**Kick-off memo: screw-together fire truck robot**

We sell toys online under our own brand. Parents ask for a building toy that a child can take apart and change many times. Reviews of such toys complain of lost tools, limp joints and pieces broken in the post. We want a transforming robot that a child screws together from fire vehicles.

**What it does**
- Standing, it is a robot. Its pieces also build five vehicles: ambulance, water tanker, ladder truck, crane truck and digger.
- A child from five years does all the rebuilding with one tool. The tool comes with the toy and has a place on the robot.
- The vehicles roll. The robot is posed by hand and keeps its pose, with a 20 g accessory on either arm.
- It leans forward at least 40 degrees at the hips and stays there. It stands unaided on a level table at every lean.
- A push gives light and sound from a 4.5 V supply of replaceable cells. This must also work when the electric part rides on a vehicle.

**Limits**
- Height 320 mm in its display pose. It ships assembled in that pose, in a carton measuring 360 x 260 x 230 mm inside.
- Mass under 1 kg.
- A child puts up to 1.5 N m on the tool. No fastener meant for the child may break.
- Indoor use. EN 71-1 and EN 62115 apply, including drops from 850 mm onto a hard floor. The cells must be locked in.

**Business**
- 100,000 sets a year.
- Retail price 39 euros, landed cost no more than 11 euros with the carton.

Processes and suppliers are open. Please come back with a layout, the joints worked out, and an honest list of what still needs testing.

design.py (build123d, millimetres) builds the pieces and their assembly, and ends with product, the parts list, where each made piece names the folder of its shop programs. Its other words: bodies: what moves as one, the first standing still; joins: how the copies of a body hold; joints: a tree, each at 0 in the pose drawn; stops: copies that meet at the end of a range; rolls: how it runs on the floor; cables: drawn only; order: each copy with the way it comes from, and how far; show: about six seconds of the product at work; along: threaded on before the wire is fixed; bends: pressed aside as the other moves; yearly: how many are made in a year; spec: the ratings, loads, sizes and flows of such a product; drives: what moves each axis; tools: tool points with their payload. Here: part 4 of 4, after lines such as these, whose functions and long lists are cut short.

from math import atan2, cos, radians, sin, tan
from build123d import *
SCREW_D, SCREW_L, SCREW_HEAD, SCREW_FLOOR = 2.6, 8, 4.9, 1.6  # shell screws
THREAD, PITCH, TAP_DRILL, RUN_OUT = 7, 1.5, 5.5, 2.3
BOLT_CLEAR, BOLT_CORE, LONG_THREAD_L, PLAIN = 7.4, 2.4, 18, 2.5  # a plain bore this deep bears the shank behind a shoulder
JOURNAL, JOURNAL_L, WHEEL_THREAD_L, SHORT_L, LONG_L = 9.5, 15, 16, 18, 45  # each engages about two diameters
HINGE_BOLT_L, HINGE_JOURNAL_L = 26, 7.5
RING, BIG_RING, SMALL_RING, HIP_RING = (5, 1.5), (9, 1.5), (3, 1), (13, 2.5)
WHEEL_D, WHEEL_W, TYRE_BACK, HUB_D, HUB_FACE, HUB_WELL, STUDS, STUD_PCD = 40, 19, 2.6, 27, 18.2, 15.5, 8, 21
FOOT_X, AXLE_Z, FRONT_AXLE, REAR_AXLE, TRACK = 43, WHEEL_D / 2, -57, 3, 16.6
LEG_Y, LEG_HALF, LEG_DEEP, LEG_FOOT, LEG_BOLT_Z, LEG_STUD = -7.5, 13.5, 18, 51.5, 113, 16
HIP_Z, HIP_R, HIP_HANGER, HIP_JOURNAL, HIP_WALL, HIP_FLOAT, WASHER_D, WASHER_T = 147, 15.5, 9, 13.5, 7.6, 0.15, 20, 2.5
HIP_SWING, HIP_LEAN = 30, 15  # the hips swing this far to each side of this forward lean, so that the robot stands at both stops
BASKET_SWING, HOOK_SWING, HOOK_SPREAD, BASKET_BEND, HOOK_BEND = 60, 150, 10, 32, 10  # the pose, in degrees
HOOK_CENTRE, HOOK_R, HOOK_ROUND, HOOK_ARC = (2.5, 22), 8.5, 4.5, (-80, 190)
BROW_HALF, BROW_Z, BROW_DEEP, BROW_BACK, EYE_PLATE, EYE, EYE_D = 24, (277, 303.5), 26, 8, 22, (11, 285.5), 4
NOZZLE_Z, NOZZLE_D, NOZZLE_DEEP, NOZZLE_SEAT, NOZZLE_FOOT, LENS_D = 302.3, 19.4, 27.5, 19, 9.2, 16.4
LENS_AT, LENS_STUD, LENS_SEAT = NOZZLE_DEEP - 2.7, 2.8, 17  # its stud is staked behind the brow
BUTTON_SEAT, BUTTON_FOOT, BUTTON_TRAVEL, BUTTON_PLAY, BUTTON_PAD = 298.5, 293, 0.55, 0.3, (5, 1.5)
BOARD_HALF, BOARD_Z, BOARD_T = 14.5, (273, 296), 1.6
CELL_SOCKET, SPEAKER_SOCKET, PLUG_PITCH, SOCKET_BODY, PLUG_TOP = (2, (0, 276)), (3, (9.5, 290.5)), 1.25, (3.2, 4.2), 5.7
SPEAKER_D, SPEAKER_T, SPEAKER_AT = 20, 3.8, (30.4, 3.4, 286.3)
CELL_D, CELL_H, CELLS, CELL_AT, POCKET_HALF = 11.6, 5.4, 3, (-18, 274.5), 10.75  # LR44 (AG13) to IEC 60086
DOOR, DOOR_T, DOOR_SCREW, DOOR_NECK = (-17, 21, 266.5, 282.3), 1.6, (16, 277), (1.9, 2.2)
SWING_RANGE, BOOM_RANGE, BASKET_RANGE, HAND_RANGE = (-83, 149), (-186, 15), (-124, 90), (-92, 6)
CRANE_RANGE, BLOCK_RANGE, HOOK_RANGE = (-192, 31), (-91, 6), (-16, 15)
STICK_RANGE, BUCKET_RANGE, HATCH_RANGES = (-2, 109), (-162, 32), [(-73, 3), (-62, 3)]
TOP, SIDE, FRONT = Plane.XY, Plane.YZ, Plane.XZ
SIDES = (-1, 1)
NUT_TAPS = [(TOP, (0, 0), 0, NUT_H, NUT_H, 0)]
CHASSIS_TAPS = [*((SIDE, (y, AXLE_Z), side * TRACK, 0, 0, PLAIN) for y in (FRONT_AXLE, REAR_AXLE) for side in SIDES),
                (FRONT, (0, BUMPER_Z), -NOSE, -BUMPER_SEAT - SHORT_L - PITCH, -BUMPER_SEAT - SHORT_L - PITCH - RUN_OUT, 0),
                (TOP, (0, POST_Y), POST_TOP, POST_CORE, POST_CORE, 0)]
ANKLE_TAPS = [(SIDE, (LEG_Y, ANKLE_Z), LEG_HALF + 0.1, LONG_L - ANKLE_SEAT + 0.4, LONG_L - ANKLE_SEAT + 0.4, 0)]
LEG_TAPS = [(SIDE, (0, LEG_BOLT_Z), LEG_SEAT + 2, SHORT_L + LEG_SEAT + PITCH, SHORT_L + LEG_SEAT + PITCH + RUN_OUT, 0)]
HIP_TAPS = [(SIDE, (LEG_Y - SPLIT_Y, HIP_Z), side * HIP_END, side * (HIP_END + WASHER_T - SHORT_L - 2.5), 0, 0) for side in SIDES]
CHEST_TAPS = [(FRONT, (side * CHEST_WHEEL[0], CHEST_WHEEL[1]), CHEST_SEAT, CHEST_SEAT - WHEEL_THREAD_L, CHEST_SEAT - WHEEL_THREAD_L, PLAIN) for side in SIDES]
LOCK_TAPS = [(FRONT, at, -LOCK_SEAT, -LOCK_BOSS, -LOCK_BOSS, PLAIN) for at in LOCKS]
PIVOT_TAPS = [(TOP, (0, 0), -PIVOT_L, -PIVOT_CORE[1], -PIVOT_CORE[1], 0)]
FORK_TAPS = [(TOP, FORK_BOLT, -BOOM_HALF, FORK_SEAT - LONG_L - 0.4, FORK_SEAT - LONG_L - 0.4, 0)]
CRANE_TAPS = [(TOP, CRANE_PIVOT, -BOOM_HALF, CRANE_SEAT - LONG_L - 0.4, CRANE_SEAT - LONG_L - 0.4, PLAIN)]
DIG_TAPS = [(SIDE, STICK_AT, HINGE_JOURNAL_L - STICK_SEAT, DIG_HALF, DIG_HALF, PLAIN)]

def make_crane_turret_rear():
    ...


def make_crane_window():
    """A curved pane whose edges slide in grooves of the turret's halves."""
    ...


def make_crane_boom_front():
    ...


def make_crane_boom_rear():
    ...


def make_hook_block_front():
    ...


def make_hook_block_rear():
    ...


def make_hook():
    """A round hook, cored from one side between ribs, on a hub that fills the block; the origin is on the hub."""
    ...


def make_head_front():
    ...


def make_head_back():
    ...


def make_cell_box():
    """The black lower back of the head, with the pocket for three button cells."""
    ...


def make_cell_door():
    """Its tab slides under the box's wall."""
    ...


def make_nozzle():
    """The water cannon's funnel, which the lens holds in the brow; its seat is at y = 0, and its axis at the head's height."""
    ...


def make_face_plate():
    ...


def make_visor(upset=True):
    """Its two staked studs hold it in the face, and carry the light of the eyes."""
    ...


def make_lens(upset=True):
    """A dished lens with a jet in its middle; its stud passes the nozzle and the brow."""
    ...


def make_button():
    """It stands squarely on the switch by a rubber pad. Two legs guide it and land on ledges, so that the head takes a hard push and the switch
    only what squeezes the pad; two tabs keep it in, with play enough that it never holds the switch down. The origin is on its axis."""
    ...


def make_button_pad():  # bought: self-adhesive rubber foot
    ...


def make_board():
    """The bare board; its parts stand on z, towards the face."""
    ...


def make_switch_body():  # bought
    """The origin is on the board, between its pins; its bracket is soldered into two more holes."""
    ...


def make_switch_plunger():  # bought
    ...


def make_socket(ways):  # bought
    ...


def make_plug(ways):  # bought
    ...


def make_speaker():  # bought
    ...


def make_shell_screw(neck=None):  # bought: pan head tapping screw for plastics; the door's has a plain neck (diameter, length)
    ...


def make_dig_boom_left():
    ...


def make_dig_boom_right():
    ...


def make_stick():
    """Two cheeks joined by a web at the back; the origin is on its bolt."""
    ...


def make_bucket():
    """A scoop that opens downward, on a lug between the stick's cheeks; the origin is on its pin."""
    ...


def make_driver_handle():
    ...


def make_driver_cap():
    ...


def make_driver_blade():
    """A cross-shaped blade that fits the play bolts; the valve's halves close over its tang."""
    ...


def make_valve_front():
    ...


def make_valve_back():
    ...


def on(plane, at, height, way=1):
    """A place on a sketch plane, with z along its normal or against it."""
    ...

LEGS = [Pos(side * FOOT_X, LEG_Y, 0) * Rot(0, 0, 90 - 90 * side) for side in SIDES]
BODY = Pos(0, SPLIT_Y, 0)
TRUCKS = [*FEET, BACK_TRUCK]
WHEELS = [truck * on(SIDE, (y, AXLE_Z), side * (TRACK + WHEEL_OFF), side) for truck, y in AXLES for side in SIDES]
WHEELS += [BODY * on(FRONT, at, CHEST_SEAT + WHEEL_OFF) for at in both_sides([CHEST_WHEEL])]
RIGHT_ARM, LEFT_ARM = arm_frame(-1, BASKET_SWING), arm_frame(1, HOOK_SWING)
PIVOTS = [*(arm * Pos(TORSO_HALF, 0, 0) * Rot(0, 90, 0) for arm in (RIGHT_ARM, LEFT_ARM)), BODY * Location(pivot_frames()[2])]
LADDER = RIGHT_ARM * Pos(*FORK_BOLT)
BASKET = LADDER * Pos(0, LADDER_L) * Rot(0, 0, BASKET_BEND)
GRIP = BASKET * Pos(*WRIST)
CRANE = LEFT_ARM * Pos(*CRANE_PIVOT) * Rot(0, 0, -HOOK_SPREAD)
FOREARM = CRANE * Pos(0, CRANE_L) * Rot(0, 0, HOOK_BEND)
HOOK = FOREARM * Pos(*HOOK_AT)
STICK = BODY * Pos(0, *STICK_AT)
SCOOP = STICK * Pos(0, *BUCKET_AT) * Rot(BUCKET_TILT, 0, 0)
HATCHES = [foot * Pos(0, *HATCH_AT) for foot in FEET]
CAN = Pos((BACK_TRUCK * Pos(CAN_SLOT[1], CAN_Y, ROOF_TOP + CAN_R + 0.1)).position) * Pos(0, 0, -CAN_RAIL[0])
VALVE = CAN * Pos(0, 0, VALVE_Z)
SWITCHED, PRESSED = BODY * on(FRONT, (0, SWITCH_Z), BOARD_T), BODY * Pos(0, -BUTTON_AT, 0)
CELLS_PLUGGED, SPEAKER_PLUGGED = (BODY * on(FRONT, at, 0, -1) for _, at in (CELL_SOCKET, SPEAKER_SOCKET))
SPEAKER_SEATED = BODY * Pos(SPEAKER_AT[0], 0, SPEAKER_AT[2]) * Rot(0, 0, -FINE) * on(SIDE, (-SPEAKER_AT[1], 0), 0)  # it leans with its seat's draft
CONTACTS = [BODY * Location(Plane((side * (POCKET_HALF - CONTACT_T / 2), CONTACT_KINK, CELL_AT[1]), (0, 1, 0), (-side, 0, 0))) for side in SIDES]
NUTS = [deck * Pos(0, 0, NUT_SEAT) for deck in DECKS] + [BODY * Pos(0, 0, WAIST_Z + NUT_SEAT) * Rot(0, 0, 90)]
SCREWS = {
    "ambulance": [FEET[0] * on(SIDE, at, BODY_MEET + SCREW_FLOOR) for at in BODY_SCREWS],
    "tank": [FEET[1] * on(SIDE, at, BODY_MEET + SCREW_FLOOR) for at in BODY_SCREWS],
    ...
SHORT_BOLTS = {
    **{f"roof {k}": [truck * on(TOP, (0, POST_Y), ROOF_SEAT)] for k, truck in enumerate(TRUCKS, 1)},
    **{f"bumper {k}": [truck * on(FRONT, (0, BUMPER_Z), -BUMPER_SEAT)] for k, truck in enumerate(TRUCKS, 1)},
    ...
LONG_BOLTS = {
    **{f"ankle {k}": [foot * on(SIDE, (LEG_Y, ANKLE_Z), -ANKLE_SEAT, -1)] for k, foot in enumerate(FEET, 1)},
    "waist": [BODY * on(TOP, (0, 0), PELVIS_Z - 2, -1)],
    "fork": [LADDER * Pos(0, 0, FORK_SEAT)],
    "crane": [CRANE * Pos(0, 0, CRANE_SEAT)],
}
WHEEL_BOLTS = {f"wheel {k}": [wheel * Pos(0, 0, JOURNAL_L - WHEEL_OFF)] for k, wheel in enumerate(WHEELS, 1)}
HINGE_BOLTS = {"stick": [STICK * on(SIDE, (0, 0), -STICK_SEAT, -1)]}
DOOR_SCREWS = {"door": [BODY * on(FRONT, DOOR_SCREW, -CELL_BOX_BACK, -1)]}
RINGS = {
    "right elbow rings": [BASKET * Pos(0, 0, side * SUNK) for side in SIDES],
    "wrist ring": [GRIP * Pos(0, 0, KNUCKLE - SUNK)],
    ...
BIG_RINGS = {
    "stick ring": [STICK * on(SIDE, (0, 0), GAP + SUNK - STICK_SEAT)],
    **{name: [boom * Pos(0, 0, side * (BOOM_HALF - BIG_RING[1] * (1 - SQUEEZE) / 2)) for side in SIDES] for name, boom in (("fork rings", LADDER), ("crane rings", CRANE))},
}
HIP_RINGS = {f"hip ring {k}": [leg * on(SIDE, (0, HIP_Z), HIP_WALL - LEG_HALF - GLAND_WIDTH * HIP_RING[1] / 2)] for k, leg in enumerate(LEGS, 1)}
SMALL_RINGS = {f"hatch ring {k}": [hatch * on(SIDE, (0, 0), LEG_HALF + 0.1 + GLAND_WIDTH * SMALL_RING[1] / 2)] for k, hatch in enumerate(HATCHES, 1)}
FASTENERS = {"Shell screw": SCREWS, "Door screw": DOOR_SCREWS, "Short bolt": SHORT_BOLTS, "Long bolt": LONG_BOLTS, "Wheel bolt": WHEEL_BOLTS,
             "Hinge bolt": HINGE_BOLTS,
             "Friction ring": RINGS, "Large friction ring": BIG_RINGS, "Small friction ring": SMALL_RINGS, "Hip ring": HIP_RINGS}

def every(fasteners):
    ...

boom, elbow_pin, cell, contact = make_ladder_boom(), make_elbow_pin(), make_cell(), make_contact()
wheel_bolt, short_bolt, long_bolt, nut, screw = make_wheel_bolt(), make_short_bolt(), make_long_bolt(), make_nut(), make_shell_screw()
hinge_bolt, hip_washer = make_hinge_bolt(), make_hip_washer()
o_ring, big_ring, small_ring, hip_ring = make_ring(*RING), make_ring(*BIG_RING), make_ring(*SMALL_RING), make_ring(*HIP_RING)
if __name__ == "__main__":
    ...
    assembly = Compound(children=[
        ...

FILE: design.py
        LEFT_ARM * make_crane_turret_rear(),  # Crane turret rear-1
        LEFT_ARM * make_crane_window(),  # Crane window-1
        CRANE * make_crane_boom_front(),  # Crane boom front-1
        CRANE * make_crane_boom_rear(),  # Crane boom rear-1
        FOREARM * make_hook_block_front(),  # Hook block front-1
        FOREARM * make_hook_block_rear(),  # Hook block rear-1
        HOOK * make_hook(),  # Hook-1
        BODY * make_head_front(),  # Head front-1
        BODY * make_head_back(),  # Head back-1
        BODY * make_face_plate(),  # Face plate-1
        BODY * Pos(0, -EYE_PLATE, 0) * make_visor(),  # Visor-1
        BODY * Pos(0, -NOZZLE_SEAT, 0) * make_nozzle(),  # Nozzle-1
        BODY * on(FRONT, (0, NOZZLE_Z), LENS_AT) * make_lens(),  # Lens-1
        PRESSED * make_button(),  # Button-1
        PRESSED * Pos(0, 0, BUTTON_SEAT) * make_button_pad(),  # Button pad-1
        BODY * on(FRONT, (0, sum(BOARD_Z) / 2), 0) * make_board(),  # Board-1
        SWITCHED * make_switch_body(),  # Switch body-1
        SWITCHED * make_switch_plunger(),  # Switch plunger-1
        CELLS_PLUGGED * make_socket(CELL_SOCKET[0]),  # Cell socket-1
        CELLS_PLUGGED * make_plug(CELL_SOCKET[0]),  # Cell plug-1
        SPEAKER_PLUGGED * make_socket(SPEAKER_SOCKET[0]),  # Speaker socket-1
        SPEAKER_PLUGGED * make_plug(SPEAKER_SOCKET[0]),  # Speaker plug-1
        SPEAKER_SEATED * make_speaker(),  # Speaker-1
        BODY * make_cell_box(),  # Cell box-1
        BODY * make_cell_door(),  # Cell door-1
        *[place * contact for place in CONTACTS],  # Contact
        *[BODY * on(SIDE, (-CELL_AT[0], CELL_AT[1]), (CELLS / 2 - k) * CELL_H, -1) * cell for k in range(CELLS)],  # Cell
        BODY * make_dig_boom_left(),  # Dig boom left-1
        BODY * make_dig_boom_right(),  # Dig boom right-1
        STICK * make_stick(),  # Stick-1
        SCOOP * make_bucket(),  # Bucket-1
        CAN * make_driver_handle(),  # Driver handle-1

        CAN * make_driver_cap(),  # Driver cap-1
        CAN * make_driver_blade(),  # Driver blade-1
        VALVE * make_valve_front(),  # Valve front-1
        VALVE * make_valve_back(),  # Valve back-1
        *[place * nut for place in NUTS],  # Nut
        *[place * wheel_bolt for place in every(WHEEL_BOLTS)],  # Wheel bolt
        *[place * short_bolt for place in every(SHORT_BOLTS)],  # Short bolt
        *[place * long_bolt for place in every(LONG_BOLTS)],  # Long bolt
        *[place * screw for place in every(SCREWS)],  # Shell screw
        *[place * make_shell_screw(DOOR_NECK) for place in every(DOOR_SCREWS)],  # Door screw
        *[place * hinge_bolt for place in every(HINGE_BOLTS)],  # Hinge bolt
        *[place * o_ring for place in every(RINGS)],  # Friction ring
        *[place * big_ring for place in every(BIG_RINGS)],  # Large friction ring
        *[place * small_ring for place in every(SMALL_RINGS)],  # Small friction ring
        *[place * hip_ring for place in every(HIP_RINGS)],  # Hip ring
    ])


# ---------------------------------------------------------------- the product
RED, GREY, WHITE, BLACK, BLUE, NAVY = "#e0283c plastic", "#aaa6a2 plastic", "#dcdad6 plastic", "black plastic", "#2c6496 plastic", "#2a2c55 plastic"
MOULDINGS = [
    ("ABS", RED, "Cab, Back cab, Hub, Ambulance left, Ambulance right, Tank left, Tank right, Hatch, Leg plate, Pelvis front, Pelvis back, "
                 "Torso front, Torso back, Ladder turret upper, Ladder turret lower, Crane turret front, Crane turret rear, Head front, Head back, "
                 "Button, Dig boom left, Dig boom right, Stick, Driver handle, Driver cap"),
    ("ABS", GREY, "Chassis, Roof, Back roof, Bumper, Headlamp, Tank ladder, Leg outer, Leg inner, Hip block, Hip washer, Ladder boom, Basket, Hand, Crane boom front, Crane boom rear, "
                  "Hook block front, Hook block rear, Hook, Face plate, Nozzle, Bucket, Valve front, Valve back"),
    ("PA6", WHITE, "Wheel bolt, Hinge bolt, Short bolt, Long bolt"),
    ("ABS", BLACK, "Cell box, Cell door"),
    ("PP", BLACK, "Tyre"),
    ("PC", BLUE, "Glazing, Back glazing, Beacon, Visor, Lens, Crane window"),
    ("ABS", NAVY, "Ambulance pane, Chest panel, Light bar, Shoulder insert"),
    ("acetal (POM)", GREY, "Nut, Detent, Elbow pin"),
    ("PA6", GREY, "Pivot"),
    ("PA6-GF30", GREY, "Driver blade"),
]


def thread(plane, at, start, end, plain=0, male=False):
    start += plain if end > start else -plain
    return {"male": male, "d": THREAD, "pitch": PITCH, "from": list(plane.from_local_coords((*at, start))), "to": list(plane.from_local_coords((*at, end)))}


TAPPED = {"Nut": NUT_TAPS, "Chassis": CHASSIS_TAPS, "Ambulance left": ANKLE_TAPS, "Tank left": ANKLE_TAPS,
          "Leg outer": LEG_TAPS, "Hip block": HIP_TAPS, "Torso front": CHEST_TAPS, "Torso back": LOCK_TAPS, "Pivot": PIVOT_TAPS,
          "Ladder turret lower": FORK_TAPS, "Crane turret rear": CRANE_TAPS, "Dig boom left": DIG_TAPS}
# Length of each bolt's shank and thread
CHASED = {"Wheel bolt": (JOURNAL_L + WHEEL_THREAD_L, WHEEL_THREAD_L - RUN_OUT), "Hinge bolt": (HINGE_BOLT_L, HINGE_BOLT_L - HINGE_JOURNAL_L - RUN_OUT),
          "Short bolt": (SHORT_L, SHORT_L - 2), "Long bolt": (LONG_L, LONG_THREAD_L)}
STAKED = "Hub, Headlamp, Ambulance left, Ambulance right, Tank ladder, Leg plate, Torso front, Chest panel, Shoulder insert, Visor, Lens".split(", ")
MORE = {
    **{name: {"threads": [thread(*hole[:4], hole[5]) for hole in holes]} for name, holes in TAPPED.items()},
    **{name: {"threads": [thread(TOP, (0, 0), -shank, length - shank, male=True)]} for name, (shank, length) in CHASED.items()},
    "Detent": {"flexible": True},
}
SWITCH_NAME = "right-angle tact switch PTS645VM39-2LFS, 12 V 50 mA"
PIECES = {
    **{name: {"folder": name.lower().replace(" ", "_"), "material": material, "finish": finish, **MORE.get(name, {}),
              **({"set": True} if name in STAKED else {})}
       for material, finish, names in MOULDINGS for name in names.split(", ")},
    "Contact": {"folder": "contact", "material": "phosphor bronze", "finish": "nickel", "flexible": True},
    "Board": {"folder": "board", "material": "FR4", "finish": "green plastic"},
    "Shell screw": {"bought": "TAPPING 2.6x8"},
    "Door screw": {"bought": "captive pan head tapping screw for plastics 2.6 x 8, neck 1.9", "finish": "nickel", "material": "steel", "grams": 0.4,
                   "threads": [{"male": True, "d": SCREW_D, "pitch": -1, "from": [0, 0, -DOOR_NECK[1]], "to": [0, 0, -SCREW_L]}]},
    "Washer": {"bought": "ISO7089 M3"},
    **{name: {"bought": f"ORING {bore}x{cord}"}
       for name, (bore, cord) in (("Friction ring", RING), ("Large friction ring", BIG_RING), ("Small friction ring", SMALL_RING), ("Hip ring", HIP_RING))},
    "Button pad": {"bought": f"FOOT {BUTTON_PAD[0]}x{BUTTON_PAD[1]}"},
    **{f"{name} {part}": {"bought": f"PicoBlade {ways}-way {part} {series}-0{ways}{ending}, 1 A", "finish": "white plastic", "material": "PA6", "grams": 0.05}
       for name, (ways, _) in (("Cell", CELL_SOCKET), ("Speaker", SPEAKER_SOCKET)) for part, series, ending in (("socket", 53047, "10"), ("plug", 51021, "00"))},
    "Cell": {"bought": "LR44 (AG13) alkaline button cell 1.5 V", "finish": "nickel", "material": "steel", "grams": 2},
    "Speaker": {"bought": "speaker 20 mm 100 ohm 0.25 W", "finish": "black plastic", "material": "steel", "grams": 2.5},
    "Switch body": {"bought": SWITCH_NAME, "finish": "nickel", "material": "PA6", "grams": 0.4},
    "Switch plunger": {"bought": SWITCH_NAME, "finish": "black plastic", "material": "PA6", "grams": 0.03},
}


def point(place, *at):
    return [round(v, 3) for v in (place * Pos(*at)).position]


def way(place, *direction):
    return [round(v, 5) for v in (place * Pos(*direction)).position - place.position]


def fasteners(module):
    """The copies that hold a module, with their places."""
    return [(f"{kind}-{k}", place) for kind, table in FASTENERS.items()
            for k, (name, place) in enumerate([(n, p) for n, places in table.items() for p in places], 1) if name == module]


def held(*modules):
    return [copy for module in modules for copy, _ in fasteners(module)]


def put(copies, direction=None, travel=40):
    return {"put": copies.split(", "), **({"from": direction, "travel": travel} if direction else {})}


def drive(module, travel=60):
    return put(", ".join(held(module)), way(fasteners(module)[0][1], 0, 0, 1), travel)


def ring(module, direction, index=0):
    return put(held(module)[index], direction, 10)


def aside(name, steps, direction=None, travel=40):
    """Built aside, then put as one."""
    return [{"group": name, "steps": steps}, put(f"@{name}", direction, travel)]


def hinge(name, base, body, place, axis, span, holds_by, **more):
    return {"name": name, "type": "hinge", "on": base, "moves": body, "at": point(place, 0, 0, 0), "axis": way(place, *axis),
            **({"range": list(span)} if span else {}), "holds_by": holds_by, **more}


LEFT, RIGHT, AHEAD, BEHIND, ABOVE, BELOW = [1, 0, 0], [-1, 0, 0], [0, -1, 0], [0, 1, 0], [0, 0, 1], [0, 0, -1]


def wheel_steps(k):
    out = way(WHEELS[k - 1], 0, 0, 1)
    return [*aside(f"wheel {k}", [put(f"Tyre-{k}"), put(f"Hub-{k}", out, 20)], out, 30), drive(f"wheel {k}", 30)]


def truck_steps(k, frame, cab, glass, lid):
    up, ahead = (way(TRUCKS[k - 1], *direction) for direction in (ABOVE, AHEAD))
    top = [put(f"Beacon-{2 * k - 1}, Beacon-{2 * k}", up, 15), put(lid, up, 20)] if k < 3 else [put(lid, up, 20)]
    return [put(frame), put(glass, up, 30),
            *aside(f"cab {k}", [put(cab), put(f"Headlamp-{2 * k - 1}, Headlamp-{2 * k}", ahead, 20)], up, 60),
            *top, drive(f"roof {k}", 25), put(f"Bumper-{k}", ahead, 30), drive(f"bumper {k}", 25),
            *(step for n in range(4 * k - 3, min(4 * k, 10) + 1) for step in wheel_steps(n))]


def foot_steps(k, body, fitting, outward):
    """outward: whether the fitting lies on the body's outside."""
    out, sides = way(LEGS[k - 1], 1, 0, 0), (RIGHT, LEFT) if outward else (LEFT, RIGHT)
    halves = [put(f"{body} right-1"), put(f"{fitting}-1", sides[0]), put(f"Nut-{k}", LEFT), put(f"Hatch-{k}", LEFT),
              *aside(f"{body} side", [put(f"{body} left-1"), put(f"{fitting}-2", sides[1]), ring(f"hatch ring {k}", RIGHT)], LEFT), drive(body.lower())]
    leg = [put(f"Leg inner-{k}"), ring(f"hip ring {k}", out), put(f"Hip washer-{k}", out, 15),
           *aside(f"leg side {k}", [put(f"Leg outer-{k}"), put(f"Leg plate-{k}", out, 10)], out, 20), drive(f"leg {k}", 35)]
    return [*truck_steps(k, *(f"{name}-{k}" for name in ("Chassis", "Cab", "Glazing", "Roof"))), *aside(body, halves, ABOVE, 70), drive(f"deck {k}", 45),
            *aside(f"leg {k}", leg, ABOVE, 90), drive(f"ankle {k}")]


def truck_copies(k):
    wheels = [f"wheel {n}" for n in range(4 * k - 3, min(4 * k, 10) + 1)]
    return [f"Chassis-{k}", f"Bumper-{k}", f"Headlamp-{2 * k - 1}", f"Headlamp-{2 * k}", *held(f"roof {k}", f"bumper {k}", *wheels)]


def foot_copies(k, body, fitting):
    return [*truck_copies(k), *(f"{name}-{k}" for name in ("Nut", "Cab", "Glazing", "Roof", "Leg outer", "Leg inner", "Leg plate")),
            f"Beacon-{2 * k - 1}", f"Beacon-{2 * k}",
            f"{body} left-1", f"{body} right-1", f"{fitting}-1", f"{fitting}-2", *held(body.lower(), f"deck {k}", f"leg {k}", f"ankle {k}", f"hatch ring {k}", f"hip ring {k}")]


def firsts(names):
    return [name if name[-1].isdigit() else f"{name}-1" for name in names.split(", ")]


def lead(colour, *route):
    """A 30 AWG lead in the head through (point, direction) pairs."""
    return {"d": 0.8, "finish": f"{colour} plastic", "through": [["head", at, direction] for at, direction in route]}


# The leads' ways in the head, as points and headings
CELL_LOOP = [((13.5, 6, 273.3), (1, 0, 0)), ((18, 5, 277.2), (0, 0, 1)), ((14, 4, 281.2), (-1, 0, 0)), ((8, 6, 281), (-1, 1, 0)), ((4, 9.2, 278), (-1, 0, -0.7))]
SPEAKER_ROUTES = [[((25, -5, 280.5), (-1, 0, 0.7)), ((15.4, 0, 287), (0, 1, 0)), ((12.4, 10.5, 288.4), (-1, 0, 0.4))],
                  [((25, -2.5, 280.5), (-1, -0.3, 0.7)), ((16.4, 0, 286.8), (0, 1, 0)), ((13.8, 9, 288.6), (-1, 0, 0.6))]]
OVER, UNDER, FACING, REAR = way(RIGHT_ARM, 0, 0, 1), way(RIGHT_ARM, 0, 0, -1), way(LEFT_ARM, 0, 0, 1), way(LEFT_ARM, 0, 0, -1)
HIPS, HIP_RANGE = [Pos(side * (FOOT_X - LEG_HALF), LEG_Y, HIP_Z) for side in SIDES], (HIP_LEAN - HIP_SWING, HIP_LEAN + HIP_SWING)
JOINTS = [
    hinge("right hip", "right leg", "trunk", HIPS[0], (1, 0, 0), HIP_RANGE, [*held("hip ring 1"), "Hip block-1"], lifted=True),
    hinge("left hip", "trunk", "left leg", HIPS[1], (-1, 0, 0), HIP_RANGE, [*held("hip ring 2"), "Hip block-1"], lifted=True),
    # The right arm meets the extinguisher at both ends of its swing; the left arm and the head turn all round.
    hinge("right shoulder", "trunk", "right shoulder", PIVOTS[0], (0, 0, 1), SWING_RANGE, ["Detent-1", "Pivot-1"], after={"right elbow": -BASKET_BEND}),
    hinge("right spread", "right shoulder", "right upper arm", LADDER, (0, 0, 1), BOOM_RANGE, [held("fork rings")[1], "Ladder turret upper-1"],
          after={"right elbow": -BASKET_BEND, "right shoulder": 120}),
    hinge("right elbow", "right upper arm", "right forearm", BASKET, (0, 0, 1), BASKET_RANGE, [held("right elbow rings")[0], "Elbow pin-1"],
          after={"right spread": -60}),
    hinge("right wrist", "right forearm", "right hand", GRIP, (0, 0, 1), HAND_RANGE, [*held("wrist ring"), "Hand-1"]),
    hinge("left shoulder", "trunk", "left shoulder", PIVOTS[1], (0, 0, -1), None, ["Detent-2", "Pivot-2"]),
    hinge("left spread", "left shoulder", "left upper arm", CRANE, (0, 0, 1), CRANE_RANGE, [held("crane rings")[1], "Crane turret front-1"]),
    hinge("left elbow", "left upper arm", "left forearm", FOREARM, (0, 0, 1), BLOCK_RANGE, [held("left elbow rings")[1], "Hook block front-1"]),
    hinge("left wrist", "left forearm", "hook", HOOK, (0, 0, 1), HOOK_RANGE, [*held("hook ring"), "Hook block front-1"]),
    hinge("neck", "trunk", "head", PIVOTS[2], (0, 0, 1), None, ["Detent-3", "Pivot-3"]),
    hinge("stick", "head", "stick", STICK, (1, 0, 0), STICK_RANGE, held("stick ring", "stick")),
    hinge("bucket", "stick", "bucket", SCOOP, (1, 0, 0), BUCKET_RANGE, [*held("bucket ring"), "Elbow pin-2"], after={"stick": 90}),
    hinge("right hatch", "right leg", "right hatch", HATCHES[0], (1, 0, 0), HATCH_RANGES[0], [*held("hatch ring 1"), "Hatch-1"]),
    hinge("left hatch", "left leg", "left hatch", HATCHES[1], (1, 0, 0), HATCH_RANGES[1], [*held("hatch ring 2"), "Hatch-2"]),
    # A finger presses the button and the switch's own spring lifts it. The switch closes after 0.25, and the pad gives the rest of the way to the ledges;
    {"name": "button", "type": "slide", "on": "head", "moves": "button", "at": point(PRESSED, 0, 0, BUTTON_SEAT), "axis": BELOW,
     "range": [-BUTTON_PLAY, BUTTON_TRAVEL], "holds_by": "hand"},
    *({"name": f"wheel {k}", "type": "hinge", "on": ("right leg", "left leg", "trunk")[(k - 1) // 4], "moves": f"wheel {k}",
       "at": point(wheel, 0, 0, WHEEL_W / 2), "axis": way(wheel, 0, 0, 1)}
      for k, wheel in enumerate(WHEELS, 1)),
]

product = {
    "name": "Five-in-one screw-together fire robot",
    "yearly": 100000,
    "pieces": PIECES,
    "bodies": {
        "right leg": foot_copies(1, "Ambulance", "Ambulance pane"),
        "left leg": foot_copies(2, "Tank", "Tank ladder"),
        "trunk": [*firsts("Hip block, Hip washer, Hip washer-2, Pelvis front, Pelvis back, Torso front, Torso back, Chest panel, Light bar, Detent, Detent-2, Detent-3, Nut-3, "
                          "Back cab, Back glazing, Back roof, Driver handle, Driver cap, Driver blade, Valve front, Valve back"),
                  *truck_copies(3), *held("hip 1", "hip 2", "waist", "pelvis", "torso", "light bar", "lock 1", "lock 2", "lock 3", "dock", "valve", "wheel 11", "wheel 12")],
        "right shoulder": [*firsts("Pivot, Ladder turret upper, Ladder turret lower, Shoulder insert"), *held("ladder turret", "fork")],
        "right upper arm": [*firsts("Ladder boom, Ladder boom-2"), *held("fork rings", "right elbow rings")],
        "right forearm": [*firsts("Basket, Elbow pin"), *held("pin 1", "wrist ring")],
        "right hand": ["Hand-1", "Washer-1", *held("wrist")],
        "left shoulder": [*firsts("Pivot-2, Crane turret front, Crane turret rear, Crane window"), *held("crane turret", "crane")],
        "left upper arm": [*firsts("Crane boom front, Crane boom rear"), *held("crane boom", "crane rings", "left elbow rings")],
        "left forearm": [*firsts("Hook block front, Hook block rear"), *held("hook block")],
        "hook": ["Hook-1", *held("hook ring")],
        "head": [*firsts("Pivot-3, Head front, Head back, Face plate, Visor, Nozzle, Lens, Board, Switch body, Speaker, Cell box, Cell door, "
                         "Cell socket, Cell plug, Speaker socket, Speaker plug, Contact, Contact-2, Cell, Cell-2, Cell-3, Dig boom left, Dig boom right"),
                 *held("face", "board", "head", "door", "dig boom", "stick")],
        "button": firsts("Button, Button pad, Switch plunger"),
        "stick": [*firsts("Stick, Elbow pin-2"), *held("pin 2", "stick ring")],
        "bucket": ["Bucket-1", *held("bucket ring")],
        "right hatch": ["Hatch-1"],
        "left hatch": ["Hatch-2"],
        **{f"wheel {k}": [f"Tyre-{k}", f"Hub-{k}"] for k in range(1, len(WHEELS) + 1)},
    },
    "joins": [
        *([f"Hub-{k}", f"Tyre-{k}", "stake"] for k in range(1, len(WHEELS) + 1)),
        *([f"Headlamp-{k}", cab, "stake"] for k, cab in enumerate(firsts("Cab, Cab, Cab-2, Cab-2, Back cab, Back cab"), 1)),
        *([*firsts(pair), "stake"] for pair in (
            "Ambulance right, Ambulance pane", "Ambulance left, Ambulance pane-2", "Tank ladder, Tank right", "Tank ladder-2, Tank left",
            "Leg plate, Leg outer", "Leg plate-2, Leg outer-2",
            "Chest panel, Torso front", "Shoulder insert, Ladder turret upper", "Visor, Face plate", "Lens, Face plate",
            "Torso front, Detent", "Torso front, Detent-2", "Torso front, Detent-3")),
        ["Ladder boom-1", "Ladder boom-2", "press"],  # their dowels only line them up: fork and basket hold them together
        *([*firsts(pair), "snap"] for pair in ("Driver handle, Back roof", "Driver cap, Driver handle", "Contact, Cell box", "Contact-2, Cell box")),
        *([name, "Board-1", "solder"] for name in firsts("Switch body, Cell socket, Speaker socket")),
        *([f"{name} plug-1", f"{name} socket-1", "press"] for name in ("Cell", "Speaker")),
        ["Button pad-1", "Button-1", "glue"],
        ["Speaker-1", "Head front-1", "glue"],  # a bead of rubber speaker cement round its rim
    ],
    "joints": JOINTS,
    "stops": [*({"joint": hip, "at": end, "between": ["Hip block-1", f"Leg inner-{k}"]} for k, hip in enumerate(("right hip", "left hip"), 1) for end in HIP_RANGE),
              {"joint": "button", "at": BUTTON_TRAVEL, "between": ["Button-1", "Head front-1"]}],
    # On its wheels alone, as posed, it stands on a slope of 14 degrees forward but only 7 backward; leaned 10 degrees forward at the hips it stands on 10 either way.
    "drives": [],  # every axis is moved by hand
    "bends": [[f"Detent-{k}", f"Pivot-{k}"] for k in (1, 2, 3)],
    "rolls": {"along": AHEAD, "wheels": [[f"wheel {k}", f"Tyre-{k}"] for k in range(1, 9)]},
    # One rail: 4.5 V from three LR44, by the red and black leads to socket J1, then through fuse F1 (100 mA) and diode D3. The sound chip U1 wakes on the
    # button's switch, lights the two eye LEDs through their resistors, and drives the speaker between its two PWM pins, by the yellow leads from socket J2.
    # The leads are soldered to contacts and speaker beforehand; the cells' lie in loops, long enough to plug with the head open. No lead crosses a joint.
    "cables": [
        *(lead(colour, (point(contact, -1.8, 0, 0.85), AHEAD),
               *((point(BODY, side * x, y, z), [side * across_head, back, up]) for (x, y, z), (across_head, back, up) in CELL_LOOP),
               (point(CELLS_PLUGGED, side * PLUG_PITCH / 2, 0, PLUG_TOP), AHEAD))
          for colour, side, contact in zip(("black", "red"), SIDES, CONTACTS)),
        *(lead("yellow", (point(BODY, SPEAKER_AT[0] + 1.4, -deep, SPEAKER_AT[2] - 7.4), RIGHT), *((point(BODY, *at), heading) for at, heading in route),
               (point(SPEAKER_PLUGGED, side * PLUG_PITCH, 0, PLUG_TOP), AHEAD))
          for deep, side, route in zip((5, 2), SIDES, SPEAKER_ROUTES)),
    ],
    "order": [
        put("Hip block-1"),
        *aside("pelvis", [put("Pelvis front-1"), put("Pelvis back-1", BEHIND, 50), drive("pelvis", 70)], ABOVE, 20),
        *aside("upper body", [
            put("Torso front-1"), put("Chest panel-1", AHEAD, 20), put("Detent-1, Detent-2, Detent-3", BEHIND, 30), put("Nut-3", BEHIND, 30),
            put("Torso back-1", BEHIND, 40), drive("torso"), put("Light bar-1", ABOVE, 30), drive("light bar", 20),
            *aside("ladder turret", [put("Ladder turret lower-1"), put("Pivot-1", OVER),
                                     *aside("turret top", [put("Ladder turret upper-1"), put("Shoulder insert-1", OVER, 15)], OVER),
                                     drive("ladder turret")], RIGHT, 30),
            drive("lock 1", 30),
            *aside("crane turret", [put("Crane turret front-1"), put("Pivot-2", REAR), put("Crane window-1", REAR), put("Crane turret rear-1", REAR),
                                    drive("crane turret")], LEFT, 30),
            drive("lock 2", 30),
            *aside("head", [
                put("Head front-1"),
                *aside("mask", [put("Face plate-1"), put("Visor-1, Nozzle-1", AHEAD, 15), put("Lens-1", AHEAD, 20)], AHEAD, 20), drive("face", 25),
                *aside("button", [put("Button-1"), put("Button pad-1", BELOW, 15)], BEHIND, 20),
                *aside("circuit", [put("Board-1"), put("Switch body-1, Switch plunger-1", AHEAD, 10), put("Cell socket-1, Speaker socket-1", BEHIND, 10)], BEHIND, 20),
                drive("board", 20), put("Speaker-1", BEHIND, 25), put("Speaker plug-1, Cell plug-1", BEHIND, 10), put("Pivot-3", BEHIND, 30),
                *aside("cell box", [put("Cell box-1"), put("Contact-1, Contact-2", BEHIND, 30)], BEHIND, 25), put("Head back-1", BEHIND, 50), drive("head"),
                put("Cell-1", BEHIND, 20), put("Cell-3", BEHIND, 20), put("Cell-2", BEHIND, 20),
                {"put": ["Cell door-1"], "path": [[2.4, 0, 0], [0, 20, 0]]}, drive("door", 20),
                put("Dig boom left-1", LEFT), put("Dig boom right-1", RIGHT), drive("dig boom", 30),
                *aside("digger", [put("Stick-1"), ring("stick ring", RIGHT), *aside("bucket", [put("Bucket-1"), ring("bucket ring", LEFT)], BELOW, 30),
                                  put("Elbow pin-2", LEFT), drive("pin 2", 20)], BEHIND, 50),
                drive("stick", 30)], ABOVE, 30),
            drive("lock 3", 30),
            *aside("back truck", truck_steps(3, *firsts("Chassis-3, Back cab, Back glazing, Back roof")), BEHIND, 70), drive("dock", 40)], ABOVE, 30),
        drive("waist"),
        *aside("right leg", foot_steps(1, "Ambulance", "Ambulance pane", False), RIGHT, 70), drive("hip 1"),
        *aside("left leg", foot_steps(2, "Tank", "Tank ladder", True), LEFT, 70), drive("hip 2"),
        *wheel_steps(11), *wheel_steps(12),
        *aside("basket arm", [put("Ladder boom-2"), ring("right elbow rings", OVER), ring("right elbow rings", OVER, 1),
                              put("Ladder boom-1", OVER, 20), put("Basket-1", way(BASKET, 0, 1, 0)),
                              put("Elbow pin-1", OVER), drive("pin 1", 20), ring("wrist ring", OVER), put("Hand-1", OVER), put("Washer-1", UNDER, 20),
                              drive("wrist", 30), ring("fork rings", UNDER), ring("fork rings", OVER, 1)], way(LADDER, 0, 1, 0), 50),
        drive("fork"),
        *aside("hook arm", [put("Crane boom rear-1"), put("Crane boom front-1", FACING, 20), drive("crane boom", 25), ring("left elbow rings", REAR),
                            ring("left elbow rings", FACING, 1),
                            put("Hook block rear-1", REAR, 30), put("Hook-1", FACING, 30), ring("hook ring", FACING),
                            put("Hook block front-1", FACING, 30), drive("hook block", 30), ring("crane rings", REAR), ring("crane rings", FACING, 1)],
               way(CRANE, 0, 1, 0), 50),
        drive("crane"),
        *aside("extinguisher", [put("Driver handle-1"), put("Driver blade-1", BELOW, 140), put("Valve front-1", AHEAD, 20),
                                put("Valve back-1", BEHIND, 20), drive("valve", 25),
                                put("Driver cap-1", BELOW, 80)], ABOVE, 30),
    ],
    "show": [
        {"move": {"button": BUTTON_TRAVEL, "roll": 80}, "light": True, "seconds": 1},
        {"move": {"button": 0, "neck": -40, "right spread": -30, "right elbow": -BASKET_BEND, "right wrist": -40, "left shoulder": -100,
                  "left spread": -15, "left elbow": -45, "left wrist": -12}, "seconds": 1.3},
        {"move": {"neck": 0, "right shoulder": 120, "right hip": 12, "left hip": 12, "stick": 60, "right hatch": -40, "left hatch": -40}, "seconds": 1.3},
        {"move": {"neck": 40, "right hip": 0, "left hip": 0, "right shoulder": 0, "right wrist": 0, "left shoulder": 20, "left spread": -40,
                  "left elbow": 0, "bucket": -45}, "seconds": 1.3},
        {"move": {"roll": 0, **{joint["name"]: 0 for joint in JOINTS if "holds_by" in joint}}, "seconds": 1.3},
    ],
    "tools": [{"on": "Hand-1", "at": point(GRIP, -13, 4, 0), "payload_kg": 0.02}, {"on": "Hook-1", "at": point(HOOK, *HOOK_CENTRE, 0), "payload_kg": 0.02}],
    "spec": {"size": [None, None, 320], "grams": 730, "volts": 4.5},
}
